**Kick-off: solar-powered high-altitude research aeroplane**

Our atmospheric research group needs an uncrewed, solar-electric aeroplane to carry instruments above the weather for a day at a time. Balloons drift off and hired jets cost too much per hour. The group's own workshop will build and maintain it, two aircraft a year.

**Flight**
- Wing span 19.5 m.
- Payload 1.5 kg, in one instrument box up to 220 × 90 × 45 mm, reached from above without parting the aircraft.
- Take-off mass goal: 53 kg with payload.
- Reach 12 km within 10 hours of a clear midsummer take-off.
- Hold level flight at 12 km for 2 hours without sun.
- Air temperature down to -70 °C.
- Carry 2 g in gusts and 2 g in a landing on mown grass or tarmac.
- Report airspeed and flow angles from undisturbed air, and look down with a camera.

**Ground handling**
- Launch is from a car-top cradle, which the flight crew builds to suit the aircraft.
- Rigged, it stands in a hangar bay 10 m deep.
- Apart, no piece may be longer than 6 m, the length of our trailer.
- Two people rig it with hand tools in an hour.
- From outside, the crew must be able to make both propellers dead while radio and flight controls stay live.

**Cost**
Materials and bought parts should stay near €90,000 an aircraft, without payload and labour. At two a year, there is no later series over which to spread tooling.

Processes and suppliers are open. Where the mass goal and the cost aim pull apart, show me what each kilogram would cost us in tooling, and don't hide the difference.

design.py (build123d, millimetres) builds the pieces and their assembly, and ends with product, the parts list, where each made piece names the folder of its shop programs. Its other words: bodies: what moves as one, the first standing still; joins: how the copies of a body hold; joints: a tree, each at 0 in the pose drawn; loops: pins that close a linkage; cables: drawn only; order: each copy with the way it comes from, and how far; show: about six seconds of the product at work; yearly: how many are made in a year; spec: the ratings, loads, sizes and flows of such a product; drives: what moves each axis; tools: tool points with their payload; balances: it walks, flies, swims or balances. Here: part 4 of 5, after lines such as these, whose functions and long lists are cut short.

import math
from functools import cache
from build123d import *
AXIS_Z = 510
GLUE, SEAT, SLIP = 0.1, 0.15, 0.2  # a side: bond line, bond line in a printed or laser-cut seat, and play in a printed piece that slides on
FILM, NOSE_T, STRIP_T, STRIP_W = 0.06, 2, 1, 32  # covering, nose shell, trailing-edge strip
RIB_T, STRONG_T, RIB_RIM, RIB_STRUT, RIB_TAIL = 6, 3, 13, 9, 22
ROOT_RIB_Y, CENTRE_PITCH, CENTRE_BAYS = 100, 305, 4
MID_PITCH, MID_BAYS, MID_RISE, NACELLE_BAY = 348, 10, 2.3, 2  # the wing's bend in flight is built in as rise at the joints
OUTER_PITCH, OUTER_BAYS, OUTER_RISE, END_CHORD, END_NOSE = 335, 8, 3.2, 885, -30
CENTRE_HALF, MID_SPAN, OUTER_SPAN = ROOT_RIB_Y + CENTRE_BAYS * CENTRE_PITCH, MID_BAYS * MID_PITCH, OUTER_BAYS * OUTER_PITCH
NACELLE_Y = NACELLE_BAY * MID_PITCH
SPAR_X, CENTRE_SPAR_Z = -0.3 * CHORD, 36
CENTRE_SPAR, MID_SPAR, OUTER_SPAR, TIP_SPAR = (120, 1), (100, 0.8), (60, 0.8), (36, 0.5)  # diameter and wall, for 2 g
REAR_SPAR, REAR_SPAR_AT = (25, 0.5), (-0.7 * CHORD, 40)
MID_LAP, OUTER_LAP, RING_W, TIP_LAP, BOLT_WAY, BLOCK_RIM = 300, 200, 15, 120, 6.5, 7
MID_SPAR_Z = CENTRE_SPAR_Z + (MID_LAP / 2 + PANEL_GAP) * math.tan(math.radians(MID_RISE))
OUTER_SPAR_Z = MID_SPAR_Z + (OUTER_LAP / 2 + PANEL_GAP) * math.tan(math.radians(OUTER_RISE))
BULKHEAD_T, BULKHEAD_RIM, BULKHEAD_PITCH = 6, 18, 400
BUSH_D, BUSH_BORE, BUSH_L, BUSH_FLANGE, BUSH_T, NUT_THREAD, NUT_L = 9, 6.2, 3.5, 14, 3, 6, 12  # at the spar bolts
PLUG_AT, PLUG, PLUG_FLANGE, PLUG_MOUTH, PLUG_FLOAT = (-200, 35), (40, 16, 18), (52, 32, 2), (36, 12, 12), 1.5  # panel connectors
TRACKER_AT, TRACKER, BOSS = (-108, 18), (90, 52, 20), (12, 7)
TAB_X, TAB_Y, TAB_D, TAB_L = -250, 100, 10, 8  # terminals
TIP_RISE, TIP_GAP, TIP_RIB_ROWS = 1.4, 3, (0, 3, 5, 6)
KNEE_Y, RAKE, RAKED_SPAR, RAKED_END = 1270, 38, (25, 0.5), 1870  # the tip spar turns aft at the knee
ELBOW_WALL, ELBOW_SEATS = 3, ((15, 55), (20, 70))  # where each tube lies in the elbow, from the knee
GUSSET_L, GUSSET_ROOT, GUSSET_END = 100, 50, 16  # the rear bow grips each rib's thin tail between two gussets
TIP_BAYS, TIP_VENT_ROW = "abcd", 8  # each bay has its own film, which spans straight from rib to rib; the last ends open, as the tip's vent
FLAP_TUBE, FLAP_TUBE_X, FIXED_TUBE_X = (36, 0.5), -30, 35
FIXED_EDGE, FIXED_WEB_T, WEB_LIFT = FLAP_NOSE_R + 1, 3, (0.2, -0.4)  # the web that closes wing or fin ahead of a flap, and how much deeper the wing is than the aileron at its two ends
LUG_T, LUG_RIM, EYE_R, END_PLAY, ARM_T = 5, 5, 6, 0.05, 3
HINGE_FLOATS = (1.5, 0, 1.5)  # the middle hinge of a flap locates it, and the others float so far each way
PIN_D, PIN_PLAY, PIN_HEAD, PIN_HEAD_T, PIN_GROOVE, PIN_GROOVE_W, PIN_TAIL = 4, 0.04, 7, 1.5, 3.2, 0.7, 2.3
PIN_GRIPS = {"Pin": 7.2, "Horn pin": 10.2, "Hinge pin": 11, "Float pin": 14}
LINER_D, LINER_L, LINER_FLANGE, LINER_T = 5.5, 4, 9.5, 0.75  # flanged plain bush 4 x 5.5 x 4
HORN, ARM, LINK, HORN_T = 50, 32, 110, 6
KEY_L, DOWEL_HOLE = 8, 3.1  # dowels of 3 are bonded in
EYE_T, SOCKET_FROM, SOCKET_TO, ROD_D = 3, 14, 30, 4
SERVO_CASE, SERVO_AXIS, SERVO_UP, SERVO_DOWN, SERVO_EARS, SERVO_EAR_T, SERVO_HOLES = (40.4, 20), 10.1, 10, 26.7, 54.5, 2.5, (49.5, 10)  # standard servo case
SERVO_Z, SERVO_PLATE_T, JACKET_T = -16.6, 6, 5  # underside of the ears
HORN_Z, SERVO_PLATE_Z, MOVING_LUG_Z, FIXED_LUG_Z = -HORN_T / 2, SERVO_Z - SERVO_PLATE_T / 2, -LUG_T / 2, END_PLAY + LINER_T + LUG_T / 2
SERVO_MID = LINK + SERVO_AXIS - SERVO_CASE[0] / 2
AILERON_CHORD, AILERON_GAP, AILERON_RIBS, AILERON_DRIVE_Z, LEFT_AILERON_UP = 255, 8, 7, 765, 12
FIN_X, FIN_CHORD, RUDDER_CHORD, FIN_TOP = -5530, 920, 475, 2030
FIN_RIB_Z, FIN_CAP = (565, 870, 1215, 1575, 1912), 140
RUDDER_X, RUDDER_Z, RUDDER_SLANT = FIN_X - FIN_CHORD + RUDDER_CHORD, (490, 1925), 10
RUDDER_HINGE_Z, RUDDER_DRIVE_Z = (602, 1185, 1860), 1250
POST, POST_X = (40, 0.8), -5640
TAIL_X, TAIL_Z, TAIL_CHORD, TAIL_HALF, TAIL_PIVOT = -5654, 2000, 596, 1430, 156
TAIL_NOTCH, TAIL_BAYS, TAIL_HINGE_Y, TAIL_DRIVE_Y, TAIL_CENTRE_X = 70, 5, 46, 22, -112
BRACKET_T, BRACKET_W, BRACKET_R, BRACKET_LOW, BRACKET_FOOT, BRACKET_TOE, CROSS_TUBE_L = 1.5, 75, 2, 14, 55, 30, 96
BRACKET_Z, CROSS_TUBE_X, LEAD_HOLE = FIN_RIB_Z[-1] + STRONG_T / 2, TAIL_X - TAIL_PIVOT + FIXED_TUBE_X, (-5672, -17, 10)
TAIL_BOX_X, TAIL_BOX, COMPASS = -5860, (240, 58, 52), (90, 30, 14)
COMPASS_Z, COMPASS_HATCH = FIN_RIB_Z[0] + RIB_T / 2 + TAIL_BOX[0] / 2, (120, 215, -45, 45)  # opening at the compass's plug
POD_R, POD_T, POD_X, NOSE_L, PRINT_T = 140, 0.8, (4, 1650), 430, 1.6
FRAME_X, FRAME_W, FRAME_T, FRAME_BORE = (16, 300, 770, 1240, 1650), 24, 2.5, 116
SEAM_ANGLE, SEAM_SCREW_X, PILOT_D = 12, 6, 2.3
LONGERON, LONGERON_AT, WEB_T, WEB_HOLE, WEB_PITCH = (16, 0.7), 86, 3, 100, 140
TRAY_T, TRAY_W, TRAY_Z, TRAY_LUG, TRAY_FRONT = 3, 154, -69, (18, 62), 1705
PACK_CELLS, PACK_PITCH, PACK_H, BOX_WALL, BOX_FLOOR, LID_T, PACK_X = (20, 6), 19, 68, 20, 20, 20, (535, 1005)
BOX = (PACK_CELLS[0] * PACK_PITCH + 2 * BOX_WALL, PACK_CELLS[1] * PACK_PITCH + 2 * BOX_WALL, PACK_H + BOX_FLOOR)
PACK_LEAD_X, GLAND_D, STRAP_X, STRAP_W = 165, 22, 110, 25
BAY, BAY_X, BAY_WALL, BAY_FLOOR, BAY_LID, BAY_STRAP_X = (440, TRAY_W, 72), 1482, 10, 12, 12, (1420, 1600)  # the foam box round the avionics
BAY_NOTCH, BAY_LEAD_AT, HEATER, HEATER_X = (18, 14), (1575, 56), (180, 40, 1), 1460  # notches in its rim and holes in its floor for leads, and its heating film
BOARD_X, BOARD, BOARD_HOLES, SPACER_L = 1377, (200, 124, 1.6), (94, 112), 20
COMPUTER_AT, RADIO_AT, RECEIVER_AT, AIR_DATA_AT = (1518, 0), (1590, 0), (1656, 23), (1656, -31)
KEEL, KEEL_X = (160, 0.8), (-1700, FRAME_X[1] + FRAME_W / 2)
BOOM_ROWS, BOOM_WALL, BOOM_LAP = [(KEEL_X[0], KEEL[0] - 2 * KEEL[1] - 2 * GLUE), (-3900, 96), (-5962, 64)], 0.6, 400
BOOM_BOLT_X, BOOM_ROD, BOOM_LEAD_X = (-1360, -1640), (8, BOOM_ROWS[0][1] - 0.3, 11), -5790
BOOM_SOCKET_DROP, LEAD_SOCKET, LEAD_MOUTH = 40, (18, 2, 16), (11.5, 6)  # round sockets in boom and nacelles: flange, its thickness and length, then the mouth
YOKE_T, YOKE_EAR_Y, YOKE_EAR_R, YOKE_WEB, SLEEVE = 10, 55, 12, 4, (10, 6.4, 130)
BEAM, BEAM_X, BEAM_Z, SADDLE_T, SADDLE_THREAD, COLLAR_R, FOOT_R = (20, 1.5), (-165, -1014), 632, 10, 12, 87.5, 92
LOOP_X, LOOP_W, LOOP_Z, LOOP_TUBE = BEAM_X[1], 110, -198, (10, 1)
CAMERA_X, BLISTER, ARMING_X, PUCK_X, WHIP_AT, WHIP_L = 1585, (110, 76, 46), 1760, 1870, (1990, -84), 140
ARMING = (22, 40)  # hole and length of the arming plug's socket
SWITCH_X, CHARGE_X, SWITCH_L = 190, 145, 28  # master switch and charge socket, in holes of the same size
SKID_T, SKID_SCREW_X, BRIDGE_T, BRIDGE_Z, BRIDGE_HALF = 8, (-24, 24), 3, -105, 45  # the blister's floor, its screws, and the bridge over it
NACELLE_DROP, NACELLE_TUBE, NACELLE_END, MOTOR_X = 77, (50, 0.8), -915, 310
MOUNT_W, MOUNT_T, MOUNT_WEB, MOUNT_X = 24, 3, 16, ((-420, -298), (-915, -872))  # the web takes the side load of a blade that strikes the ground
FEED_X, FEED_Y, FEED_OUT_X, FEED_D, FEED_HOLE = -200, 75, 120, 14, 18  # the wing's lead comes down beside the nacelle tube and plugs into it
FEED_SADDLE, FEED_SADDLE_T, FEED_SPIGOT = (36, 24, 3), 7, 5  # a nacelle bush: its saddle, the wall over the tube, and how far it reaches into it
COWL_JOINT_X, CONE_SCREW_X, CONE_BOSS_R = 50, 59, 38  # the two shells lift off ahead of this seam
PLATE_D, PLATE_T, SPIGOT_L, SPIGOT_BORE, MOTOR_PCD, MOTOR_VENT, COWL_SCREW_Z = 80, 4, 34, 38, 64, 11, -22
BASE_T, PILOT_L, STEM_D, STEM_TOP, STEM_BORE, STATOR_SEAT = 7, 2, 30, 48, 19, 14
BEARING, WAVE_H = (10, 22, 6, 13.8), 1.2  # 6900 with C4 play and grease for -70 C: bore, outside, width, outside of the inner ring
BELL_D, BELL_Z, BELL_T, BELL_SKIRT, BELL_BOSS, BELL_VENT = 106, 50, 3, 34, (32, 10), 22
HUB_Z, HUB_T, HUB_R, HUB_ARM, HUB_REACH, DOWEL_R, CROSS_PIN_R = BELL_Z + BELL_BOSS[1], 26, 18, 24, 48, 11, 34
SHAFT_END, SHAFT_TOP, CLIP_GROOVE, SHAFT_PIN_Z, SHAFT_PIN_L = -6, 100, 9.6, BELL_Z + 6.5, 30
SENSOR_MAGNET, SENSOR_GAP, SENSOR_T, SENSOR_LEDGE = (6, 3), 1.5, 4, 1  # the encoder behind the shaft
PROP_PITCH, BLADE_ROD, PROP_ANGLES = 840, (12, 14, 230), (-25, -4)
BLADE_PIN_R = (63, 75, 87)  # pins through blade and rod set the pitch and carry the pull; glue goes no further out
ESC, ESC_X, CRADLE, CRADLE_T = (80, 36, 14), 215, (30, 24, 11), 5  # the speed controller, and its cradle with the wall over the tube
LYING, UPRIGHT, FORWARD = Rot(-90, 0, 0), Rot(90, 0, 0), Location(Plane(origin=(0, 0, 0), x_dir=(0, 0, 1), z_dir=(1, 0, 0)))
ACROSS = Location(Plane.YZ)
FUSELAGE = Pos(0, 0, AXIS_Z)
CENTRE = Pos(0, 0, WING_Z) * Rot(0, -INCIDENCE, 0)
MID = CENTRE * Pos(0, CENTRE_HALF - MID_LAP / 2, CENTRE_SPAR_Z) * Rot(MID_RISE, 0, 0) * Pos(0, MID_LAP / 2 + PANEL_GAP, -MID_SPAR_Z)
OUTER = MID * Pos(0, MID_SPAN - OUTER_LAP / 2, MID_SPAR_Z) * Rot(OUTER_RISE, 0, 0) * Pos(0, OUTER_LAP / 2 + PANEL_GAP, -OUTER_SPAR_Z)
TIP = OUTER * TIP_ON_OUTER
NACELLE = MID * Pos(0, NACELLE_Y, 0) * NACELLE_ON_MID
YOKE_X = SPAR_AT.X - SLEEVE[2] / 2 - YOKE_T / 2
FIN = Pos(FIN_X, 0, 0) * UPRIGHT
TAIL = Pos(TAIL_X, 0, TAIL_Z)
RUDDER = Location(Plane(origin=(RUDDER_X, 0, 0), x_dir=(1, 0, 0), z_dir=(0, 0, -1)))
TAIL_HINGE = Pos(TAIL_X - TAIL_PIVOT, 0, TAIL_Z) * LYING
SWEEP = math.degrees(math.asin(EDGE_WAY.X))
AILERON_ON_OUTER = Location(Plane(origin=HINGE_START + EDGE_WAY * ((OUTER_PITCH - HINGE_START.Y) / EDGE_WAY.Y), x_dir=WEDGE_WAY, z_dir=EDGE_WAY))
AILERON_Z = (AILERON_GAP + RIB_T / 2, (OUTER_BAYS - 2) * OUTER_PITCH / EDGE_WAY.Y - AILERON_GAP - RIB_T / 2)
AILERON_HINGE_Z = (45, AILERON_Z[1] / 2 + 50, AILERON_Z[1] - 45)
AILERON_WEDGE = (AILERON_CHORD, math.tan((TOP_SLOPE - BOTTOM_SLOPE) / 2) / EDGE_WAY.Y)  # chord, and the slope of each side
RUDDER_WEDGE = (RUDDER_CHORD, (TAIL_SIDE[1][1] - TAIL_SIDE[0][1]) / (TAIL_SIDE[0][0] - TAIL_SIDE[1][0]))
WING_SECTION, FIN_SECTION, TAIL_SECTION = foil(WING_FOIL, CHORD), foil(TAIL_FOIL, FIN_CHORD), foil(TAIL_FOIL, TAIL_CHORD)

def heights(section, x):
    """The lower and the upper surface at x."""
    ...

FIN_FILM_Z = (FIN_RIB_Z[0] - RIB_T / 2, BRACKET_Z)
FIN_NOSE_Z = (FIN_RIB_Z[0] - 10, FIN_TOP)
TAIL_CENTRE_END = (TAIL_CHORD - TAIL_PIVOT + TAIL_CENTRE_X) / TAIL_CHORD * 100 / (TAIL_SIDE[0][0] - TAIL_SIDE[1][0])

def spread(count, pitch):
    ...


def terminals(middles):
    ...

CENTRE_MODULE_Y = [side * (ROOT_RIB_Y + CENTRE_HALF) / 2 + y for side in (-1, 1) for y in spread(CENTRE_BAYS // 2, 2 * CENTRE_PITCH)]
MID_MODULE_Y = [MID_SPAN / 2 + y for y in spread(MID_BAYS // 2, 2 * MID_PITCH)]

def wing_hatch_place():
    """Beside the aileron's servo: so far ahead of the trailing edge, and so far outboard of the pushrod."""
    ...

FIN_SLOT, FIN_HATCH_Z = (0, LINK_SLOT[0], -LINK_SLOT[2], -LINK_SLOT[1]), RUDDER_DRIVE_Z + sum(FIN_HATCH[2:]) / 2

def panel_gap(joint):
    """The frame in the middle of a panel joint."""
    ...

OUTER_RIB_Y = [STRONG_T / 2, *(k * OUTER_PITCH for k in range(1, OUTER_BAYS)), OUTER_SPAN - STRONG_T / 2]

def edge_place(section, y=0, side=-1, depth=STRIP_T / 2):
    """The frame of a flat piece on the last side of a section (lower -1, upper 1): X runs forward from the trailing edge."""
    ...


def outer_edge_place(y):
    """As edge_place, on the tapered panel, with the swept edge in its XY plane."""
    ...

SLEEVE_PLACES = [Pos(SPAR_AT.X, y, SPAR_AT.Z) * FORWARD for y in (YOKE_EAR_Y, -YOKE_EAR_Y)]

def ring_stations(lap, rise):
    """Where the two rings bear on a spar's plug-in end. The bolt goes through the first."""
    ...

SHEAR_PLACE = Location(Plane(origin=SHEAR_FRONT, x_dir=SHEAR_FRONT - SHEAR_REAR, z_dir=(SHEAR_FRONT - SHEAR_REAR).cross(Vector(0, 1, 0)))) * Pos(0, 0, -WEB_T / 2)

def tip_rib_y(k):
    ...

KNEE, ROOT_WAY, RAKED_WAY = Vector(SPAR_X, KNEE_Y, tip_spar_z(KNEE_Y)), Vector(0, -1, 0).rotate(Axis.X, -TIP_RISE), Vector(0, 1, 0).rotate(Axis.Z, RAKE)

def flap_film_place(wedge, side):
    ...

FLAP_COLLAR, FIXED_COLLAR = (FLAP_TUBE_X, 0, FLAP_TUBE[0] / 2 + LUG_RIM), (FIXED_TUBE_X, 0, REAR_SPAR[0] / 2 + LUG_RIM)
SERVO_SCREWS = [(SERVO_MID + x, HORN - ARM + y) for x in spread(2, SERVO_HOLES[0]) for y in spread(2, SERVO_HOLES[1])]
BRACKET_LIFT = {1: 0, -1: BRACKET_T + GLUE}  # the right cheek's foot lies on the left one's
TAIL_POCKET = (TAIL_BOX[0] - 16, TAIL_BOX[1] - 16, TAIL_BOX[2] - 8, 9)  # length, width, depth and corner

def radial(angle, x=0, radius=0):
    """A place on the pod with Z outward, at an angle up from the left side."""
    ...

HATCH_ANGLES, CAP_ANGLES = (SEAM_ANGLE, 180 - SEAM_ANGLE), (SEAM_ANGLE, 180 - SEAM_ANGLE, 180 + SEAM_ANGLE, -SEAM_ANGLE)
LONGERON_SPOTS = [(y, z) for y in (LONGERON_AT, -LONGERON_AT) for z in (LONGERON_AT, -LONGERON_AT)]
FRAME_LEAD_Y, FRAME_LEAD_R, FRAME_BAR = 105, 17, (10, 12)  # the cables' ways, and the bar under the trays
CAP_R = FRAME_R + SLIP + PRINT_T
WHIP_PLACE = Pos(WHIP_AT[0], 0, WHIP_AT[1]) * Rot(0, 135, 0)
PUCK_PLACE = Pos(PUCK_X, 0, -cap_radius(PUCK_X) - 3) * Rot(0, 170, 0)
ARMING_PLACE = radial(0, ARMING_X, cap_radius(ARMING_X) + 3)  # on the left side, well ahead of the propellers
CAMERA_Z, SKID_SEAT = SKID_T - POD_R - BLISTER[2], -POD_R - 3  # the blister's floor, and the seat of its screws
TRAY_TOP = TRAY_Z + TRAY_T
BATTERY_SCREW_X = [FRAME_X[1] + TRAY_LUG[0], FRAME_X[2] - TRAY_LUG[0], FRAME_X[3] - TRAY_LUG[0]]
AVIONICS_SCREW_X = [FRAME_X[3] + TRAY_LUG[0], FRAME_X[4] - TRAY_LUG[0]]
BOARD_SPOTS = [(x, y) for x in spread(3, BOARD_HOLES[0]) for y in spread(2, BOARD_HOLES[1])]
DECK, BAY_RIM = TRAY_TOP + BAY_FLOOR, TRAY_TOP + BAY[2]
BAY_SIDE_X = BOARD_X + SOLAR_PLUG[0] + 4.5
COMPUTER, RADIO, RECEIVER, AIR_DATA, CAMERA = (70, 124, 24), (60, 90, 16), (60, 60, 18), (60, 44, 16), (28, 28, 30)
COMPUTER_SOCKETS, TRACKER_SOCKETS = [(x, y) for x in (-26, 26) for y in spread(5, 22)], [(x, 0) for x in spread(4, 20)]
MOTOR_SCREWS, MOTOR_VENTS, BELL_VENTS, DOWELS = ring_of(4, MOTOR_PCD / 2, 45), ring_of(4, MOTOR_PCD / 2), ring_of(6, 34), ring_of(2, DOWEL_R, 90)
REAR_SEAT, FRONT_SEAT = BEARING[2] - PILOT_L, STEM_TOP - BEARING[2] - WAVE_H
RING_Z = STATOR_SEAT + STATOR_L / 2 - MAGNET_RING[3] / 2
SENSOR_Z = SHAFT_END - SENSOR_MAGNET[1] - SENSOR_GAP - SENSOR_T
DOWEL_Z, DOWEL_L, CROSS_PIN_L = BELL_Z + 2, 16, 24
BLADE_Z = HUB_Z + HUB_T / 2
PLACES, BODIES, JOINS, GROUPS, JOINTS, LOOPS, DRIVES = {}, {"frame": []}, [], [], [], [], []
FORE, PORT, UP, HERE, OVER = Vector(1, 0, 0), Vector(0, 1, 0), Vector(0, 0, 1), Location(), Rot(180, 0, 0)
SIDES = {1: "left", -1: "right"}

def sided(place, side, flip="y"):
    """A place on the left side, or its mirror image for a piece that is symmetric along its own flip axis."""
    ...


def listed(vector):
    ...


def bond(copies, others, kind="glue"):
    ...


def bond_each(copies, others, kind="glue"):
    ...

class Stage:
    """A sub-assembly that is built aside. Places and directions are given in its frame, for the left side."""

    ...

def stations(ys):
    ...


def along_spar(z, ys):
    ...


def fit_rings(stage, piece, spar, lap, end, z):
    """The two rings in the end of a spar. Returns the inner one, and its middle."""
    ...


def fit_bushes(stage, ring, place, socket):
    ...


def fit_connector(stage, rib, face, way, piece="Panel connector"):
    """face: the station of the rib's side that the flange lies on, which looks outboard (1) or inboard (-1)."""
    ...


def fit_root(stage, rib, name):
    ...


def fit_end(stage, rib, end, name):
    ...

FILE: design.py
def centre_panel():
    stage = Stage(CENTRE)
    halves = [Stage(CENTRE, side, steps=stage.steps) for side in SIDES]
    spar = stage.put("Centre spar", along_spar(CENTRE_SPAR_Z, [0]))
    level = Stage(HERE, steps=stage.steps)
    blocks = level.put("Yoke block", [place * UPRIGHT for place in SLEEVE_PLACES], PORT, 2 * CENTRE_HALF, spar)
    for half in halves:
        half.put("Centre bulkhead", along_spar(CENTRE_SPAR_Z, (k * CENTRE_PITCH for k in range(1, CENTRE_BAYS))), PORT, CENTRE_HALF, spar)
    bond_each(level.put("Yoke sleeve", SLEEVE_PLACES, FORE, SLEEVE[2] + 5), blocks)
    roots = [half.put("Root rib", stations([ROOT_RIB_Y]), PORT, CENTRE_HALF, spar)[0] for half in halves]
    beams = level.put("Beam", [Pos(x, 0, BEAM_Z) * LYING * Rot(0, 0, 90) for x in BEAM_X], PORT, 2 * ROOT_RIB_Y + 20, roots)
    bond_each(level.put("Beam spacer", [Pos(x, 0, BEAM_Z - BEAM[0] / 2) for x in BEAM_X], UP, BEAM[0] + 5), beams)
    level.put("Shear panel", [SHEAR_PLACE], -UP, 30, roots + beams[1:])
    ribs = {}
    for half, root in zip(halves, roots):
        ring, bolt = fit_rings(half, "Centre ring", spar, MID_LAP, CENTRE_HALF, CENTRE_SPAR_Z)
        plain = half.put("Centre rib", stations(ROOT_RIB_Y + k * CENTRE_PITCH for k in range(1, CENTRE_BAYS)), PORT, CENTRE_HALF, spar)
        end = half.put("Centre end rib", stations([CENTRE_HALF - STRONG_T / 2]), PORT, 10, spar)
        fit_bushes(half, ring, bolt, CENTRE_SPAR)
        fit_connector(half, [root], ROOT_RIB_Y - STRONG_T / 2, -1)
        fit_end(half, end, CENTRE_HALF, "centre")
        ribs[half] = [root, *plain, *end]
    every = sum(ribs.values(), [])
    stage.put("Centre rear spar", [Pos(REAR_SPAR_AT[0], 0, REAR_SPAR_AT[1]) * LYING], PORT, 2 * CENTRE_HALF + 10, every)
    edges = stage.put("Centre edge", [edge_place(WING_SECTION)], -UP, 20, every) + stage.put("Centre nose", [HERE], FORE, 150, every)
    film = stage.put("Centre upper film", [HERE], UP, 150, every + edges[1:])
    under = [half.put("Centre lower film", [Pos(0, (ROOT_RIB_Y + CENTRE_HALF) / 2, 0)], -UP, 60, ribs[half] + edges, "y")[0] for half in halves]
    modules = stage.put("Centre module", [Pos(0, y, 0) for y in CENTRE_MODULE_Y], UP, 150, film)
    return stage.done("centre panel"), film, dict(zip(SIDES, zip((modules[-1], modules[0]), under)))


def mid_panel(side):
    stage, inner_bays, cheek = Stage(MID, side), 2 * NACELLE_BAY, MOUNT_W / 2 + GLUE
    spar = stage.put("Mid spar", along_spar(MID_SPAR_Z, [0]), flip="x")
    stage.put("Mid block", [Pos(SPAR_X, y, MID_SPAR_Z) * UPRIGHT for y in ring_stations(MID_LAP, MID_RISE)], -PORT, MID_LAP + 20, spar, "x")
    stage.put("Mid bulkhead", along_spar(MID_SPAR_Z, range(MID_LAP, MID_SPAN - OUTER_LAP, BULKHEAD_PITCH)), PORT, MID_SPAN, spar)
    ring, bolt = fit_rings(stage, "Mid ring", spar, OUTER_LAP, MID_SPAN, MID_SPAR_Z)
    root = stage.put("Mid root rib", stations([STRONG_T / 2]), -PORT, MID_LAP + 30, spar)
    inboard = stage.put("Mid rib", stations([MID_PITCH, NACELLE_Y - cheek - RIB_T / 2]), PORT, MID_SPAN, spar)
    mounts = stage.put("Front mount", [Pos(0, NACELLE_Y, 0)], PORT, MID_SPAN, spar + inboard[1:], "y")
    strong = stage.put("Nacelle rib", stations([NACELLE_Y + cheek + STRONG_T / 2]), PORT, MID_SPAN, spar + mounts)
    mounts += stage.put("Rear mount", [Pos(0, NACELLE_Y, 0)], -UP, 120, inboard[1:] + strong, "y")
    outboard = stage.put("Mid rib", stations(k * MID_PITCH for k in range(NACELLE_BAY + 1, MID_BAYS)), PORT, MID_SPAN, spar)
    end = stage.put("Mid end rib", stations([MID_SPAN - STRONG_T / 2]), PORT, 10, spar)
    at = [root, inboard[:1], inboard[1:] + strong, *([name] for name in outboard), end]  # the ribs at each station
    ribs = lambda first, last: sum(at[first : last + 1], [])
    stage.put("Mid rear spar", [Pos(REAR_SPAR_AT[0], 0, REAR_SPAR_AT[1]) * LYING], PORT, MID_SPAN + 10, ribs(0, MID_BAYS) + mounts[1:], "x")
    fit_bushes(stage, ring, bolt, MID_SPAR)
    fit_root(stage, root, "mid")
    fit_end(stage, end, MID_SPAN, "mid")
    edges, noses, cells, under = [], [], [], []
    for y, part in ((MID_SPAN / 4, ribs(0, MID_BAYS // 2)), (0.75 * MID_SPAN, ribs(MID_BAYS // 2, MID_BAYS))):
        edges += stage.put("Mid edge", [edge_place(WING_SECTION, y)], -UP, 20, part)
        noses += stage.put("Mid nose", [Pos(0, y, 0)], FORE, 150, part, "y")
    for name, y, part, halves, modules in (("Nacelle", NACELLE_Y, ribs(0, inner_bays), 1, MID_MODULE_Y[:NACELLE_BAY]), ("Mid", NACELLE_Y + MID_SPAN / 2, ribs(inner_bays, MID_BAYS), 2, MID_MODULE_Y[NACELLE_BAY:])):
        film = stage.put(name + " upper film", [Pos(0, y, 0)], UP, 150, part + noses[:halves], "y")
        under += stage.put(name + " lower film", [Pos(0, y, 0)], -UP, 90, part + noses[:halves] + edges[:halves], "y")
        cells += stage.put("Solar module", [Pos(0, middle, 0) for middle in modules], UP, 150, film, "y")
    return stage.done("{} mid panel"), mounts, (cells[0], under[0]), (cells[-1], under[-1])


def arm_angle(angle):
    """The four-bar from servo to horn: the arm's angle, and the pushrod's, for an angle of the surface."""
    pin, axis = Vector(0, HORN).rotate(Axis.Z, angle), Vector(LINK, HORN - ARM)
    span = pin - axis
    turn = math.degrees(math.atan2(span.Y, span.X) - math.acos((ARM**2 + span.length**2 - LINK**2) / (2 * ARM * span.length))) % 360 - 90
    rod = axis + Vector(0, ARM).rotate(Axis.Z, turn) - pin
    return turn, math.degrees(math.atan2(rod.Y, rod.X))


class Surface:
    """The hinges and the servo drive of one control surface. Its stage has the hinge's frame."""

    def __init__(self, stage, name, hinges, drive, travel, angle=0):
        self.stage, self.name, self.hinges, self.drive, self.travel, self.angle = stage, name.format(SIDES[stage.side]), hinges, Pos(0, 0, drive), travel, angle
        self.moving = stage.aside(self.name).at(Rot(0, 0, angle))
        self.servo_axis = self.drive * Pos(LINK, HORN - ARM, 0)
        self.arm = self.servo_axis * Rot(0, 0, arm_angle(angle)[0])
        self.floats = HINGE_FLOATS if len(hinges) == len(HINGE_FLOATS) else [0] * len(hinges)
        self.lug_places = [at * Pos(0, 0, FIXED_LUG_Z + more) for at, more in zip(hinges, self.floats)]
        self.fitting_places = [*(at * Pos(0, 0, MOVING_LUG_Z) for at in hinges), self.drive * Pos(0, 0, HORN_Z)]
        self.lugs = stage.add("Fixed lug", self.lug_places)
        self.fittings = self.moving.add("Moving lug", self.fitting_places[:-1]) + self.moving.add("Horn", self.fitting_places[-1:])

    def servo(self, jacket="Servo jacket"):
        stage, ears = self.stage.aside(), Pos(0, 0, SERVO_Z)
        self.plate = stage.put("Servo plate", [self.drive * Pos(0, 0, SERVO_PLATE_Z)])
        self.unit = stage.step(stage.add("Servo case", [self.servo_axis * ears], "y") + stage.at(body=self.name + " arm").add("Servo output", [self.arm * ears], "x"), UP, SERVO_DOWN + 5)
        stage.screws("Servo screw", self.drive * ears * Pos(0, 0, SERVO_EAR_T), SERVO_SCREWS, 8)
        stage.put(jacket, [self.drive * ears * Pos(SERVO_MID, HORN - ARM, -SERVO_PLATE_T)], -UP, 30, self.plate, "y")
        return stage.done(self.name + " servo")

    def pin(self, place, body, piece, thickness):
        stage = self.stage.at(place * Pos(0, 0, -thickness), body)
        pin = stage.put(piece, [HERE], -UP, PIN_GRIPS[piece] + PIN_TAIL + 0.5, flip="y")
        stage.put("E clip", [Pos(0, 0, PIN_GRIPS[piece] + 0.02) * Rot(0, 0, -90)], PORT, 7, pin, "y", "snap")

    def key(self, stage, collar, place, on, way=-1):
        """The tubes come drilled, so each pin sets its fitting along the tube and round it before the glue cures."""
        stage.at(place).put("Key pin", [Pos(collar[0] + way * (collar[2] - 0.2), 0, 0) * Rot(0, -way * 90, 0)], FORE * way, KEY_L + 1, [on], "y")

    def key_fittings(self):
        for place, fitting in zip(self.fitting_places, self.fittings):
            self.key(self.moving, FLAP_COLLAR, place, fitting)

    def hang(self, spar, web=None, ribs=()):
        """Returns the web that closes wing or fin, if the surface has one."""
        stage, name, (turn, slant) = self.stage, self.name, arm_angle(self.angle)
        bond(self.lugs + self.plate, spar)
        self.key(stage, FIXED_COLLAR, self.drive * Pos(0, 0, SERVO_PLATE_Z), self.plate[0])
        for place, lug in zip(self.lug_places, self.lugs):
            self.key(stage, FIXED_COLLAR, place, lug, 1)
        web = web and stage.put(web, [Pos(FIXED_EDGE + FIXED_WEB_T / 2, 0, 0) * ACROSS], -FORE, 20, self.lugs + ribs)
        for place, lug in zip(self.lug_places, self.lugs):
            stage.at(place).put("Hinge bush", [Pos(0, 0, -LUG_T / 2) * OVER], -UP, 5, [lug], "y", "press")
        stage.step(self.moving.done(name), -FORE.rotate(Axis.Z, self.angle), 60)
        horn, arm = self.drive * Rot(0, 0, self.angle) * Pos(0, HORN, 0), self.arm * Pos(0, ARM, 0)
        link = stage.aside(name + " pushrod").at(horn * Rot(0, 0, slant - self.angle) * Pos(LINK / 2, 0, END_PLAY + LINER_T + EYE_T / 2))
        rod = link.put("Pushrod", [HERE])
        for end in (0, 180):
            tip = link.at(Rot(0, 0, end) * Pos(-LINK / 2, 0, 0))
            eye = tip.put("Link eye", [HERE], -FORE, 20, rod)
            tip.put("Hinge bush", [Pos(0, 0, -EYE_T / 2) * OVER], -UP, 5, eye, "y", "press")
        stage.step(link.done(name + " pushrod"), UP, 6)
        for place, more in zip(self.hinges, self.floats):
            self.pin(place, name, "Float pin" if more else "Hinge pin", LUG_T)
        self.pin(arm, name + " arm", "Pin", ARM_T)
        self.pin(horn, name, "Horn pin", HORN_T)
        axis, spot = listed(stage.way(UP) * stage.side), lambda place: listed(stage.at(place).point(0, 0, 0))
        JOINTS.append({"name": name, "type": "hinge", "on": "frame", "moves": name, "at": spot(self.hinges[0]), "axis": axis, "range": [-self.travel - self.angle, self.travel - self.angle]})
        JOINTS.append({"name": name + " servo", "type": "hinge", "on": "frame", "moves": name + " arm", "at": spot(self.servo_axis), "axis": axis})
        JOINTS.append({"name": name + " link", "type": "hinge", "on": name + " arm", "moves": name + " pushrod", "at": spot(arm), "axis": axis})
        LOOPS.append({"between": [name + " pushrod", name], "at": spot(horn), "axis": axis})
        DRIVES.append({"joint": name, "by": self.unit, "rated": 2.5, "peak": 5, "speed": 200})
        return web


def flap(surface, name, wedge, ribs, length, films):
    """Threads ribs, lugs and horn on the torque tube, and covers them."""
    stage = surface.moving
    spar = stage.put(name + " tube", [Pos(FLAP_TUBE_X, 0, 0)], flip="y")
    bond(stage.step(ribs + surface.fittings, UP, length), spar)
    surface.key_fittings()
    edges = stage.put(name + " edge", [UPRIGHT], -FORE, 20, ribs) + stage.put(name + " nose", [UPRIGHT], FORE, 40, ribs)
    for way, film in zip((-1, 1), films):
        stage.put(film, [flap_film_place(wedge, way)], PORT * way, 60, ribs + edges)


def between(first, last, count):
    return [first + (last - first) * k / (count - 1) for k in range(count)]


def wing_tip(side):
    stage = Stage(TIP, side)
    bows, ribs = stage.put("Front bow", [HERE]), []
    for letter, k in zip(TIP_BAYS, TIP_RIB_ROWS):
        ribs += stage.put("Tip rib " + letter, stations([tip_rib_y(k)]), -FORE, 90, bows)
    bows += stage.put("Rear bow", [HERE], -FORE, GUSSET_L + 20, ribs + bows)
    spar = Stage(OUTER, side, steps=stage.steps).put("Tip spar", along_spar(OUTER_SPAR_Z, [OUTER_SPAN + TIP_GAP]), -PORT, KNEE_Y + 10, ribs[:2], "x")
    elbow = stage.put("Tip elbow", [Location(Plane(origin=KNEE, x_dir=ROOT_WAY, z_dir=ROOT_WAY.cross(RAKED_WAY)))], -ROOT_WAY, ELBOW_SEATS[0][1], spar)
    stage.put("Raked spar", [Location(Plane(origin=KNEE, x_dir=UP, z_dir=RAKED_WAY))], RAKED_WAY, (RAKED_END - KNEE_Y) / RAKED_WAY.Y, elbow + ribs[2:], "y")
    for face, way in (("upper", UP), ("lower", -UP)):
        for bay, letter in enumerate(TIP_BAYS):
            stage.put(f"{{}} {face} tip film {letter}", [HERE], way, 100, bows + ribs[bay : bay + 2], "y")
    return stage.done("{} tip"), spar


def outer_panel(side):
    stage, main = Stage(OUTER, side), Stage(OUTER, side)
    hinge = stage.at(AILERON_ON_OUTER)
    aileron = Surface(hinge, "{} aileron", [Pos(0, 0, z) for z in AILERON_HINGE_Z], AILERON_DRIVE_Z, 20, LEFT_AILERON_UP * (side > 0))
    wedges = aileron.moving.add("Aileron rib", [Pos(0, 0, z) * Rot(0, -SWEEP, 0) for z in between(*AILERON_Z, AILERON_RIBS)])
    flap(aileron, "Aileron", AILERON_WEDGE, wedges, AILERON_Z[1] + 50, ("Aileron upper film", "Aileron lower film"))
    spar = main.put("Outer spar", along_spar(OUTER_SPAR_Z, [0]), flip="x")
    main.put("Outer block", [Pos(SPAR_X, y, OUTER_SPAR_Z) * UPRIGHT for y in ring_stations(OUTER_LAP, OUTER_RISE)], -PORT, OUTER_LAP + 20, spar, "x")
    main.put("Outer bulkhead", along_spar(OUTER_SPAR_Z, range(OUTER_LAP, OUTER_SPAN - TIP_LAP, BULKHEAD_PITCH)), PORT, OUTER_SPAN, spar)
    spigots = main.put("Tip spigot", along_spar(OUTER_SPAR_Z, [OUTER_SPAN - RIB_T, OUTER_SPAN - TIP_LAP + 2 * RIB_T]), PORT, TIP_LAP, spar)
    names = ["Outer root rib", *("Outer rib " + letter for letter in "abcdefg"), "Outer end rib"]
    ribs = [stage.add(name, [place])[0] for name, place in zip(names, stations(OUTER_RIB_Y))]
    rear = hinge.put("Outer rear spar", [Pos(FIXED_TUBE_X, 0, 0)], flip="y")
    hinge.step(ribs[:4] + aileron.lugs[:1], UP, OUTER_SPAN + 100)
    hinge.step(aileron.servo(), UP, OUTER_SPAN)
    hinge.step(ribs[4:] + aileron.lugs[1:], UP, OUTER_SPAN)
    stage.step(main.done("{} outer spar"), -PORT, OUTER_SPAN + 10)
    bond(ribs, spar + rear)
    fit_root(stage, ribs[:1], "outer")
    edges = [stage.put("Outer edge", [outer_edge_place(y)], -UP, 20, part)[0] for y, part in ((0, ribs[:2]), (OUTER_SPAN - OUTER_PITCH - RIB_T / 2, ribs[-2:]))]
    web = aileron.hang(rear, "Aileron web", ribs[2:-2])
    nose = stage.put("{} outer nose", [HERE], FORE, 150, ribs, "y")
    film = stage.put("{} outer upper film", [HERE], UP, 150, ribs + nose + web, "y")
    under = stage.put("{} outer lower film", [HERE], -UP, 60, ribs + nose + web + edges, "y")
    stage.put("Wing hatch", [wing_hatch_place()], -UP, 20, under, "y")
    cells = stage.put("{} outer module", [HERE], UP, 100, film, "y")
    stage.put("{} end module", [HERE], UP, 100, film, "y")
    tip, tip_spar = wing_tip(side)
    stage.step(tip, PORT, TIP_LAP + 10)
    bond(tip_spar, spigots)
    return stage.done("{} outer panel"), (*cells, *under)


ESC_SEAT = Pos(ESC_X, 0, 0) * UPRIGHT
ESC_LIFT, FEED_SEAT = NACELLE_TUBE[0] / 2 + CRADLE_T + GLUE, NACELLE_TUBE[0] / 2 + FEED_SADDLE_T


def nacelle(side, mounts):
    """Both nacelles are alike but for the hand of their blades."""
    name, stage = SIDES[side] + " propeller", Stage(sided(NACELLE, side))
    front = stage.at(Pos(MOTOR_X, 0, 0) * FORWARD)
    motor = front.aside()
    rotor = motor.at(Rot(0, 0, PROP_ANGLES[side < 0]), name)
    base, rings = motor.put("Motor base", [HERE]), []
    for z, way in ((-PILOT_L, -UP), (STEM_TOP - BEARING[2], UP)):
        if way == UP:
            motor.put("Wave washer", [Pos(0, 0, FRONT_SEAT)], UP, 10)
        outer, inner = motor.add("Outer ring", [Pos(0, 0, z)]), rotor.add("Inner ring", [Pos(0, 0, z)])
        motor.step(outer + inner, way, 10)
        bond(outer * (way != UP), base, "press")
        rings += inner
    shaft = rotor.put("Motor shaft", [HERE], UP, STEM_TOP + 10, rings, join="press")
    rotor.put("Circlip", [Pos(0, 0, -PILOT_L - 1)], -UP, 6, shaft, join="snap")
    rotor.put("Sensor magnet", [Pos(0, 0, SHAFT_END - SENSOR_MAGNET[1])], -UP, 6, shaft)
    stator, magnets = motor.add("Stator", [Pos(0, 0, STATOR_SEAT)]), rotor.add("Magnet ring", [Pos(0, 0, RING_Z)])
    motor.step(stator + magnets, UP, SHAFT_TOP)
    bond(stator, base)
    bell = rotor.put("Bell", [HERE], UP, SHAFT_TOP, magnets)
    rotor.put("Shaft pin", [Pos(-SHAFT_PIN_L / 2, 0, SHAFT_PIN_Z) * FORWARD], FORE, BELL_BOSS[0], bell + shaft)
    rotor.put("Drive dowel", [Pos(*spot, DOWEL_Z) for spot in DOWELS], UP, 12, bell)
    airscrew = rotor.aside().at(Pos(0, 0, BLADE_Z))
    hub = airscrew.put("Hub", [HERE])
    for turn in (0, 180):
        arm = airscrew.at(Rot(0, 0, turn))
        rod = arm.put("Blade rod", [HERE], FORE, HUB_REACH, hub)
        arm.put("Cross pin", [Pos(CROSS_PIN_R, 0, -CROSS_PIN_L / 2)], UP, HUB_T + 2, hub)
        blade = arm.put(SIDES[side] + " blade", [HERE], FORE, BLADE_ROD[2], rod)
        arm.put("Cross pin", [Pos(radius, -CROSS_PIN_L / 2, 0) * LYING for radius in BLADE_PIN_R], PORT, CROSS_PIN_L + 8, blade)
    tube_ = stage.put("Nacelle tube", [FORWARD])
    flange = front.put("Motor plate", [HERE], UP, SPIGOT_L, tube_)
    front.put("Rotor encoder", [Pos(0, 0, SENSOR_Z)], UP, 20, flange)
    front.step(motor.done(SIDES[side] + " motor"), UP, 15)
    front.screws("Motor screw", Pos(0, 0, -PLATE_T) * OVER, MOTOR_SCREWS, 12)
    front.put("Motor grommet", [Pos(*MOTOR_VENTS[1], -PLATE_T) * OVER], -UP, 15, flange, join="press")
    cradle = stage.at(ESC_SEAT).put("Controller cradle", [HERE], UP, 15, tube_)
    stage.at(ESC_SEAT).put("Speed controller", [Pos(0, 0, ESC_LIFT)], UP, 15, cradle)
    stage.put("Cowl cone", [HERE], -FORE, CONE_SCREW_X - NACELLE_END + 20, tube_)
    bushes = stage.put("Nacelle bush", [Pos(x, 0, 0) * UPRIGHT for x in (FEED_X, FEED_OUT_X)], -PORT, 10, tube_)
    stage.put("Lead socket", [Pos(FEED_X, -FEED_SEAT, 0) * UPRIGHT], -PORT, LEAD_SOCKET[2] + 5, bushes[:1])
    for shell, way, turn in (("Upper cowl", UP, HERE), ("Lower cowl", -UP, OVER)):
        stage.put(shell, [HERE], way, 70)
        stage.screws("Cover screw", turn * Pos(0, 0, NACELLE_TUBE[0] / 2 + 3), [(MOTOR_X + COWL_SCREW_Z, 0)], 60)
        stage.screws("Tapping screw", turn * Pos(0, 0, CONE_BOSS_R + 2), [(CONE_SCREW_X, 0)], 20)
    nose = Stage(rotor.frame, body=name, steps=stage.steps)
    nose.step(airscrew.done(name), UP, SHAFT_TOP - HUB_Z + 5)
    nose.put("Prop washer", [Pos(0, 0, HUB_Z + HUB_T)], UP, 20)
    nose.put("Prop nut", [Pos(0, 0, HUB_Z + HUB_T + 1.6)], UP, 20)
    nose.put("Spinner", [HERE], UP, 60)
    nose.screws("Cover screw", Pos(0, 0, SHAFT_TOP + 2), [(0, 0)], 90)
    bond(tube_, mounts)
    JOINTS.append({"name": name, "type": "hinge", "on": "frame", "moves": name, "at": listed(front.point(0, 0, BLADE_Z)), "axis": listed(front.way(UP) * -side)})
    DRIVES.append({"joint": name, "by": stator + magnets, "rated": 4, "peak": 6, "speed": 2200 * 6})
    return stage.done(SIDES[side] + " nacelle")


def tailplane(surface):
    stage, half = Stage(TAIL, body="tailplane", steps=surface.moving.steps), (TAIL_NOTCH + TAIL_HALF) / 2
    spar = stage.put("Tail spar", [Pos(FLAP_TUBE_X - TAIL_PIVOT, 0, 0) * LYING])
    ribs = {side: stage.add("Tail rib", stations(side * y for y in between(TAIL_NOTCH, TAIL_HALF - RIB_T / 2, TAIL_BAYS + 1))) for side in SIDES}
    bond(stage.step(surface.fittings, PORT, TAIL_HALF + 60), spar)
    surface.key_fittings()
    for side in SIDES:
        bond(stage.step(ribs[side], PORT * side, TAIL_HALF), spar)
    edge = stage.put("Tail edge", [edge_place(TAIL_SECTION)], -UP, 20, ribs[1] + ribs[-1])
    for side in SIDES:
        nose = stage.put("Tail nose", [Pos(0, side * half, 0)], FORE, 60, ribs[side])
        for place, way in ((HERE, UP), (OVER, -UP)):
            stage.put("Tail film", [Pos(0, side * half, 0) * place], way, 40, ribs[side] + nose + edge * (place is OVER))
    length = TAIL_CENTRE_END * (TAIL_SECTION[0][1] - TAIL_SECTION[0][0]).length
    for face in (1, -1):
        stage.put("Tail centre film", [edge_place(TAIL_SECTION, 0, face, -GLUE - FILM / 2) * Pos(length / 2, 0, 0)], UP * face, 40, [ribs[1][0], ribs[-1][0]])


TAIL_BOX_PLACE = Pos(TAIL_BOX_X, 0, COMPASS_Z) * FORWARD
COMPASS_PLACE = TAIL_BOX_PLACE * Pos(0, 0, -TAIL_POCKET[2])
BOOM_SOCKET = Pos(BOOM_BOLT_X[0] + RING_W / 2, 0, AXIS_Z - BOOM_SOCKET_DROP) * FORWARD


def tail():
    stage, rear_x, high = Stage(HERE), RUDDER_X + FIXED_TUBE_X, FIN_TOP - AXIS_Z + 60
    fin = stage.at(FIN)
    rudder = Surface(stage.at(RUDDER), "rudder", [Pos(0, 0, -z) for z in RUDDER_HINGE_Z], -RUDDER_DRIVE_Z, 25)
    wedges = rudder.moving.add("Rudder rib", [Pos(0, 0, -z) for z in (RUDDER_Z[0] + RIB_T / 2, *FIN_RIB_Z[1:4])])
    wedges += rudder.moving.add("Rudder top rib", [Pos(0, 0, RIB_T / 2 / math.cos(math.radians(RUDDER_SLANT)) - RUDDER_Z[1]) * Rot(0, RUDDER_SLANT, 0)])
    flap(rudder, "Rudder", RUDDER_WEDGE, wedges, high, ("Left rudder film", "Right rudder film"))
    pitch = Surface(stage.at(TAIL_HINGE), "tailplane", [Pos(0, 0, -TAIL_HINGE_Y), Pos(0, 0, TAIL_HINGE_Y) * OVER], TAIL_DRIVE_Y, 15)
    tailplane(pitch)
    boom = stage.put("Boom", [FUSELAGE])
    rods = [Pos(x, 0, AXIS_Z) * LYING * Rot(0, 0, 90) for x in BOOM_BOLT_X]
    blocks = stage.put("Boom block", [place * UPRIGHT for place in rods], FORE, BOOM_LAP, boom)
    stage.put("Lead socket", [BOOM_SOCKET], FORE, LEAD_SOCKET[2] + 5, blocks[:1])
    bond_each(stage.put("Boom rod", rods, PORT, KEEL[0]), blocks)
    collars = [stage.put(name, [Pos(x, 0, AXIS_Z)], -FORE, 400, boom) for name, x in (("Post collar", POST_X), ("Spar collar", rear_x))]
    stage.put("Boom bush", [Pos(BOOM_LEAD_X, 0, AXIS_Z)], UP, 10, boom)
    post, rear = (stage.put(name, [Pos(x, 0, 0)], UP, 120, collar) for name, x, collar in zip(("Fin post", "Fin rear spar"), (POST_X, rear_x), collars))
    ribs = fin.add("Fin rib", stations(FIN_RIB_Z[:-1])) + fin.add("Fin top rib", stations(FIN_RIB_Z[-1:]))
    stage.step(ribs[:3] + rudder.lugs[:2], UP, high)
    stage.step(rudder.servo("Rudder jacket"), UP, high)
    stage.step(ribs[3:] + rudder.lugs[2:], UP, high)
    bond(ribs, post + rear)
    box = stage.aside()
    case = box.put("Tail box", [TAIL_BOX_PLACE])
    box.put("Compass", [COMPASS_PLACE], FORE, TAIL_BOX[2], case)
    stage.step(box.done("compass"), PORT, 90)
    bond(case, ribs[:1])
    bracket = ribs[-1:]
    for side in SIDES:
        bracket += stage.put(SIDES[side] + " cheek", [Pos(CROSS_TUBE_X, 0, BRACKET_Z + BRACKET_LIFT[side])], UP, 130, bracket[-1:])
    stage.put("Fin grommet", [Pos(*LEAD_HOLE[:2], BRACKET_Z + BRACKET_LIFT[-1] + BRACKET_T)], UP, 10, bracket[-1:], join="press")
    stage.step(pitch.servo(), UP, 60)
    cross = stage.put("Cross tube", [Pos(CROSS_TUBE_X, 0, TAIL_Z) * LYING], PORT, CROSS_TUBE_L, bracket[1:])
    bond(bracket[1:], post + rear)
    for side, wall, lug in zip(SIDES, bracket[1:], pitch.lugs[::-1]):
        ring = Stage(HERE, side, steps=stage.steps).put("Cheek ring", [Pos(CROSS_TUBE_X, BRACKET_W / 2 + GLUE, TAIL_Z) * LYING], PORT, 15, [wall, *cross], "y")
        bond(stage.step([lug], PORT * side, 12), ring)
    cap = fin.put("Fin cap", stations([FIN_TOP - RIB_T / 2]), PORT, 10, post)
    web = rudder.hang(rear, "Fin web", ribs)
    nose = fin.put("Fin nose", [Pos(0, sum(FIN_NOSE_Z) / 2, 0)], FORE, 90, ribs + cap)
    for name, place, way in (("Left fin film", OVER, -UP), ("Right fin film", HERE, UP)):
        film = fin.put(name, [Pos(0, sum(FIN_FILM_Z) / 2, 0) * place], way, 60, ribs + nose + web)
    for name, z in (("Fin hatch", FIN_HATCH_Z), ("Compass hatch", COMPASS_Z)):
        fin.put(name, [Pos(0, z, 0)], UP, 30, film)
    pitch.hang(cross)
    return stage.done("tail")


BOARD_PLACE = Pos(BOARD_X, 0, TRAY_TOP + SPACER_L)
HEATER_PLACE = Pos(HEATER_X, BAY_WALL - BAY[1] / 2, (DECK + BAY_RIM) / 2) * LYING

def fuselage():
    stage = Stage(FUSELAGE)
    keel = stage.put("Keel", [FORWARD])
    for name, x in (("Saddle", BEAM_X[0]), ("Yoke", YOKE_X), ("Saddle", BEAM_X[1])):
        stage.put(name, [Pos(x, 0, 0) * ACROSS], -FORE, x - KEEL_X[0] + 20, keel)
    frames = stage.put("Keel frame", [Pos(x, 0, 0) for x in FRAME_X[:2]], FORE, KEEL_X[1] + 10, keel)
    longerons = stage.put("Longeron", [Pos(0, *spot) * FORWARD for spot in LONGERON_SPOTS], FORE, KEEL_X[1] + 10, frames)
    frames += stage.put("Ring frame", [Pos(x, 0, 0) for x in FRAME_X[2:]], FORE, POD_X[1] - FRAME_X[2] + 30, longerons)
    for side, pair in zip(SIDES, (longerons[:2], longerons[2:])):
        for bay, name in enumerate(("Short web", "Long web", "Long web")):
            stage.put(name, [Pos(sum(FRAME_X[bay : bay + 2]) / 2, side * LONGERON_AT, 0) * UPRIGHT], PORT * side, 20, pair)
    tray_ = stage.put("Battery tray", [Pos(0, 0, TRAY_Z + TRAY_T / 2)], FORE, POD_X[1] - KEEL_X[1] + 20)
    deck = stage.aside()
    floor = deck.put("Avionics tray", [Pos(0, 0, TRAY_Z + TRAY_T / 2)])
    bay = deck.put("Avionics box", [Pos(BAY_X, 0, TRAY_TOP)], UP, 20, floor)
    deck.put("Avionics heater", [HEATER_PLACE], PORT, 10, bay)
    deck.put("Board spacer", [Pos(BOARD_X + x, y, TRAY_TOP) for x, y in BOARD_SPOTS], UP)
    deck.screws("Board screw", Pos(BOARD_X, 0, TRAY_Z) * OVER, BOARD_SPOTS, 10)
    deck.put("Power board", [BOARD_PLACE], UP, BAY[2])
    deck.screws("Board screw", BOARD_PLACE * Pos(0, 0, BOARD[2]), BOARD_SPOTS, 10)
    for name, spot in (("Flight computer", COMPUTER_AT), ("Radio", RADIO_AT), ("Satellite receiver", RECEIVER_AT), ("Air data unit", AIR_DATA_AT)):
        deck.put(name, [Pos(*spot, DECK)], UP, BAY[2], bay)
    stage.steps.append({"put": deck.done("avionics"), "path": [[0, 0, 3], [POD_X[1] - FRAME_X[3] + 20, 0, 0]]})
    stage.screws("Tapping screw", Pos(0, 0, TRAY_TOP), [(x, y) for x in BATTERY_SCREW_X + AVIONICS_SCREW_X for y in spread(2, 2 * TRAY_LUG[1])], 12)
    stage.put("Battery box", [Pos(x, 0, TRAY_TOP) for x in PACK_X], UP, 2 * POD_R, tray_)
    stage.put("Battery pack", [Pos(x, 0, TRAY_TOP + BOX_FLOOR) for x in PACK_X], UP, 2 * POD_R)
    lids = stage.put("Battery lid", [Pos(x, 0, TRAY_TOP + BOX[2] + LID_T / 2) for x in PACK_X], UP, POD_R)
    cover = stage.put("Avionics lid", [Pos(BAY_X, 0, BAY_RIM + BAY_LID / 2)], FORE, BAY[0] + 10)
    for name, xs, held in (*(("Strap", (x + STRAP_X, x - STRAP_X), [*tray_, lid]) for x, lid in zip(PACK_X, lids)), ("Avionics strap", BAY_STRAP_X, floor + cover)):
        straps = stage.add(name, [Pos(x, 0, TRAY_Z) for x in xs])
        stage.steps.append({"put": straps, "in_place": "tied"})
        bond(straps, held, "tie")
    controls = {"Master switch": SWITCH_X, "Charge socket": CHARGE_X}
    stirrups = stage.put("Plug seat", [Pos(x, 0, 0) for x in controls.values()], -UP, 30, keel)
    bridge = stage.put("Skid bridge", [Pos(CAMERA_X, 0, 0)], -UP, 20, longerons[1::2])
    stage.put("Belly", [HERE], -UP, POD_R + 10, frames + stirrups + bridge)
    for (name, x), stirrup in zip(controls.items(), stirrups):
        stage.put(name, [Pos(x, 0, -POD_R)], -UP, ARMING[1] + 5, [stirrup])
    eye = stage.aside()
    blister = eye.put("Blister", [Pos(CAMERA_X, 0, 0)])
    eye.put("Camera", [Pos(CAMERA_X, 0, CAMERA_Z)], UP, 60, blister)
    stage.step(eye.done("camera"), -UP, 30)
    stage.screws("Tapping screw", Pos(CAMERA_X, 0, SKID_SEAT) * OVER, [(x, 0) for x in SKID_SCREW_X], BLISTER[2] + 10)
    stage.put("Hatch", [HERE], UP, POD_R + 10)
    for angle in HATCH_ANGLES:
        stage.screws("Tapping screw", radial(angle, -SEAM_SCREW_X, POD_R), [(x, 0) for x in FRAME_X], 12)
    nose = stage.aside()
    cap = nose.put("Nose cap", [HERE])
    lance = nose.put("Probe tube", [FORWARD], FORE, 100, cap)
    nose.put("Air data probe", [HERE], FORE, 40, lance)
    nose.at(WHIP_PLACE).put("Whip aerial", [HERE], UP, 30, cap)
    nose.at(PUCK_PLACE).put("Puck aerial", [HERE], UP, 20, cap)
    nose.at(ARMING_PLACE).put("Arming plug", [OVER], UP, ARMING[1] + 5, cap)
    stage.step(nose.done("nose"), FORE, TRAY_FRONT - POD_X[1] + 10)
    for angle in CAP_ANGLES:
        stage.screws("Tapping screw", radial(angle, FRAME_X[-1] + SEAM_SCREW_X, CAP_R), [(0, 0)], 12)
    return stage.done("fuselage")


def tape_joint(stage, side, joint, inboard, outboard):
    """inboard and outboard: the upper and the lower skin on each side of the gap."""
    gap = Stage(panel_gap(joint), side, steps=stage.steps)
    for face, way, skins in zip(("upper", "lower"), (UP, -UP), zip(inboard, outboard)):
        gap.put(f"{{}} {joint} {face} tape", [HERE], way, 150, skins, "y")


def aeroplane():
    stage = Stage(HERE)
    body = stage.at(FUSELAGE)
    stage.step(fuselage())
    stage.step(tail(), -FORE, BOOM_LAP + 10)
    for turn in (LYING, UPRIGHT):
        body.screws("Cover screw", turn * Pos(0, 0, KEEL[0] / 2), [(x, 0) for x in BOOM_BOLT_X], 15)
    panel, film, centre_ends = centre_panel()
    stage.step(panel, UP, 150)
    stage.put("Yoke bolt", [place * Pos(0, 0, SLEEVE[2] / 2) for place in SLEEVE_PLACES], FORE, SLEEVE[2] + YOKE_T + 2)
    stage.screws("Saddle screw", Pos(0, 0, BEAM_Z + BEAM[0] / 2), [(x, 0) for x in BEAM_X], 150)
    stage.at(CENTRE).put("Centre hatch", [HERE], UP, 30, film)
    body.put("Front fairing", [HERE], -UP, 2 * POD_R)
    fairing_ = body.put("Rear fairing", [HERE], -UP, 2 * POD_R)
    body.screws("Cover screw", Pos(0, 0, -FOOT_R - 2) * OVER, [(x, 0) for x in (*BEAM_X, YOKE_X)], 60)
    body.put("Belly loop", [Pos(LOOP_X, 0, 0)], -UP, 30, fairing_)
    for side in SIDES:
        panel, mounts, mid_root, mid_end = mid_panel(side)
        centre, mid, outer = (Stage(frame, side, steps=stage.steps) for frame in (CENTRE, MID, OUTER))
        mid.step(panel, PORT, MID_LAP + 30)
        centre.screws("Inner joint bolt", Pos(SPAR_X, CENTRE_HALF - MID_LAP + RING_W / 2, CENTRE_SPAR_Z - CENTRE_SPAR[0] / 2 - BUSH_T) * OVER, [(0, 0)], CENTRE_SPAR[0] + 20)
        panel, outer_root = outer_panel(side)
        outer.step(panel, PORT, OUTER_LAP + 30)
        mid.screws("Outer joint bolt", Pos(SPAR_X, MID_SPAN - OUTER_LAP + RING_W / 2, MID_SPAR_Z - MID_SPAR[0] / 2 - BUSH_T) * OVER, [(0, 0)], MID_SPAR[0] + 40)
        tape_joint(stage, side, "inner", centre_ends[side], mid_root)
        tape_joint(stage, side, "outer", mid_end, outer_root)
        Stage(NACELLE, side, steps=stage.steps).step(nacelle(side, mounts), FORE, -NACELLE_END + 10)
    return [*GROUPS, *stage.steps]


ORDER = aeroplane()


# ---------------------------------------------------------------- cables


def cable(d, points, finish="black rubber"):
    """Straight runs between points, with a bend of four diameters at each corner."""
    ways = [(b - a).normalized() for a, b in zip(points, points[1:])]
    through = [(points[0], ways[0])]
    for before, corner, after, way_in, way_out in zip(points, points[1:], points[2:], ways, ways[1:]):
        room = min((corner - before).length * (0.95 if before is points[0] else 0.49), (after - corner).length * (0.95 if after is points[-1] else 0.49))
        reach = min(max(4 * d * math.tan(math.radians(way_in.get_angle(way_out)) / 2), d), room)
        through += [(corner - way_in * reach, way_in), (corner + way_out * reach, way_out)]
    return {"d": d, "finish": finish, "through": [["frame", listed(point), listed(way)] for point, way in (*through, (points[-1], ways[-1]))]}


def way_through(frame, side, *points):
    return [Stage(frame, side).point(*point) for point in points]


def in_pod(*points):
    return way_through(FUSELAGE, 1, *points)


def socket(at, size, spot, rise):
    """A lead's end in a socket in the avionics box, and the corner above it."""
    return in_pod(*((at[0] + spot[0], at[1] + spot[1], z) for z in (DECK + size[2] + 1, rise)))


def computer(k, rise):
    return socket(COMPUTER_AT, COMPUTER, COMPUTER_SOCKETS[k], rise)


def board_plug(spot, side, rise):
    return in_pod(*((BOARD_X + spot[0], side * spot[1], z) for z in (TRAY_TOP + SPACER_L + BOARD[2], rise)))


SIGNAL_X, MOTOR_FEED_X, BUS_X = (PLUG_AT[0] + x for x in spread(3, 13))
DATA_X, BUS_OUT_X, BUS_IN_X, ARRAY_X = (TRACKER_AT[0] + x for x, _ in TRACKER_SOCKETS)
LANE_Z, TRACKER_Z, TRACKER_MOUTH, LINK_Z = PLUG_AT[1], TRACKER_AT[1], GLUE + TRACKER[2] + 1, 62
PLUG_BACK, ROOT_FACE = PLUG[2] - GLUE, ROOT_RIB_Y - STRONG_T / 2  # a connector's rear face, from the face of its rib
NOTCH_Z, UNDER_Z = BAY_RIM - BAY_NOTCH[1] + 6, -94  # leads in a notch of the avionics box, and under the trays
MAIN_D, POWER_D, PHASE_D, CHARGE_D, SIGNAL_D, STRING_D = 9, 7, 6, 4.5, 4, 3  # PTFE leads: 2 x 6, 2 x 4, 3 x 2.5 and 2 x 1.5 mm2, then several thin cores, and one of 1.5
HEATER_D, HEATER_PITCH = 1.5, 2.5  # the heating film's two wires, and the pins of their plug


def trunk(side, beside, level, z, x):
    """Out of the avionics box, along the pod's side, through the keel frames, and up into the socket of the root rib."""
    out = way_through(FUSELAGE, side, (BAY_SIDE_X + beside, FRAME_LEAD_Y, level), (FRAME_X[3] + 10, FRAME_LEAD_Y, z), (-40, FRAME_LEAD_Y, z), (x, 96, z + 14))
    return out + way_through(CENTRE, side, (x, 72, LANE_Z), (x, ROOT_FACE + PLUG_MOUTH[2] - GLUE, LANE_Z))


def to_tracker(frame, side, face, inward):
    """The bus and the data lead, from a connector to the tracker on the same rib."""
    loop = lambda x, z, to, reach: way_through(frame, side, *((u, face + inward * y, v) for u, y, v in ((x, PLUG_BACK, z), (x, reach, z), (to, reach, TRACKER_Z), (to, TRACKER_MOUTH, TRACKER_Z))))
    return [cable(POWER_D, loop(BUS_X, LANE_Z, BUS_OUT_X, 70), "red rubber"), cable(STRING_D, loop(SIGNAL_X, LANE_Z + 6, DATA_X, 45), "white rubber")]


def terminal(frame, side, y, section, z):
    return way_through(frame, side, (TAB_X, y, heights(section(y), TAB_X)[1] - TAB_L + 0.5), (TAB_X, y, z))


def string(frame, side, middles, section, mouth, inward):
    """Links a panel's modules in series, and leads both ends of the string to its tracker."""
    tabs = [y for _, y in terminals(middles)][::inward]
    leads = [terminal(frame, side, a, section, LINK_Z) + terminal(frame, side, b, section, LINK_Z)[::-1] for a, b in zip(tabs[1::2], tabs[2::2])]
    last = lambda dz: way_through(frame, side, (ARRAY_X, mouth + 45 * inward, TRACKER_Z + dz), (ARRAY_X, mouth, TRACKER_Z + dz))
    leads.append(terminal(frame, side, tabs[0], section, LINK_Z) + last(2))
    leads.append(terminal(frame, side, tabs[-1], section, LINK_Z - 14) + way_through(frame, side, (TAB_X + 14, tabs[-1] - 60 * inward, LINK_Z - 14), (TAB_X + 14, tabs[0] - 10 * inward, LINK_Z - 14)) + last(-2))
    return [cable(STRING_D, lead, "red rubber") for lead in leads]


def servo_entry(frame, side, drive, ahead):
    return way_through(frame, side, *((SERVO_MID + SERVO_CASE[0] / 2 + x, HORN - ARM, drive + SERVO_Z - 15) for x in (ahead, 0)))
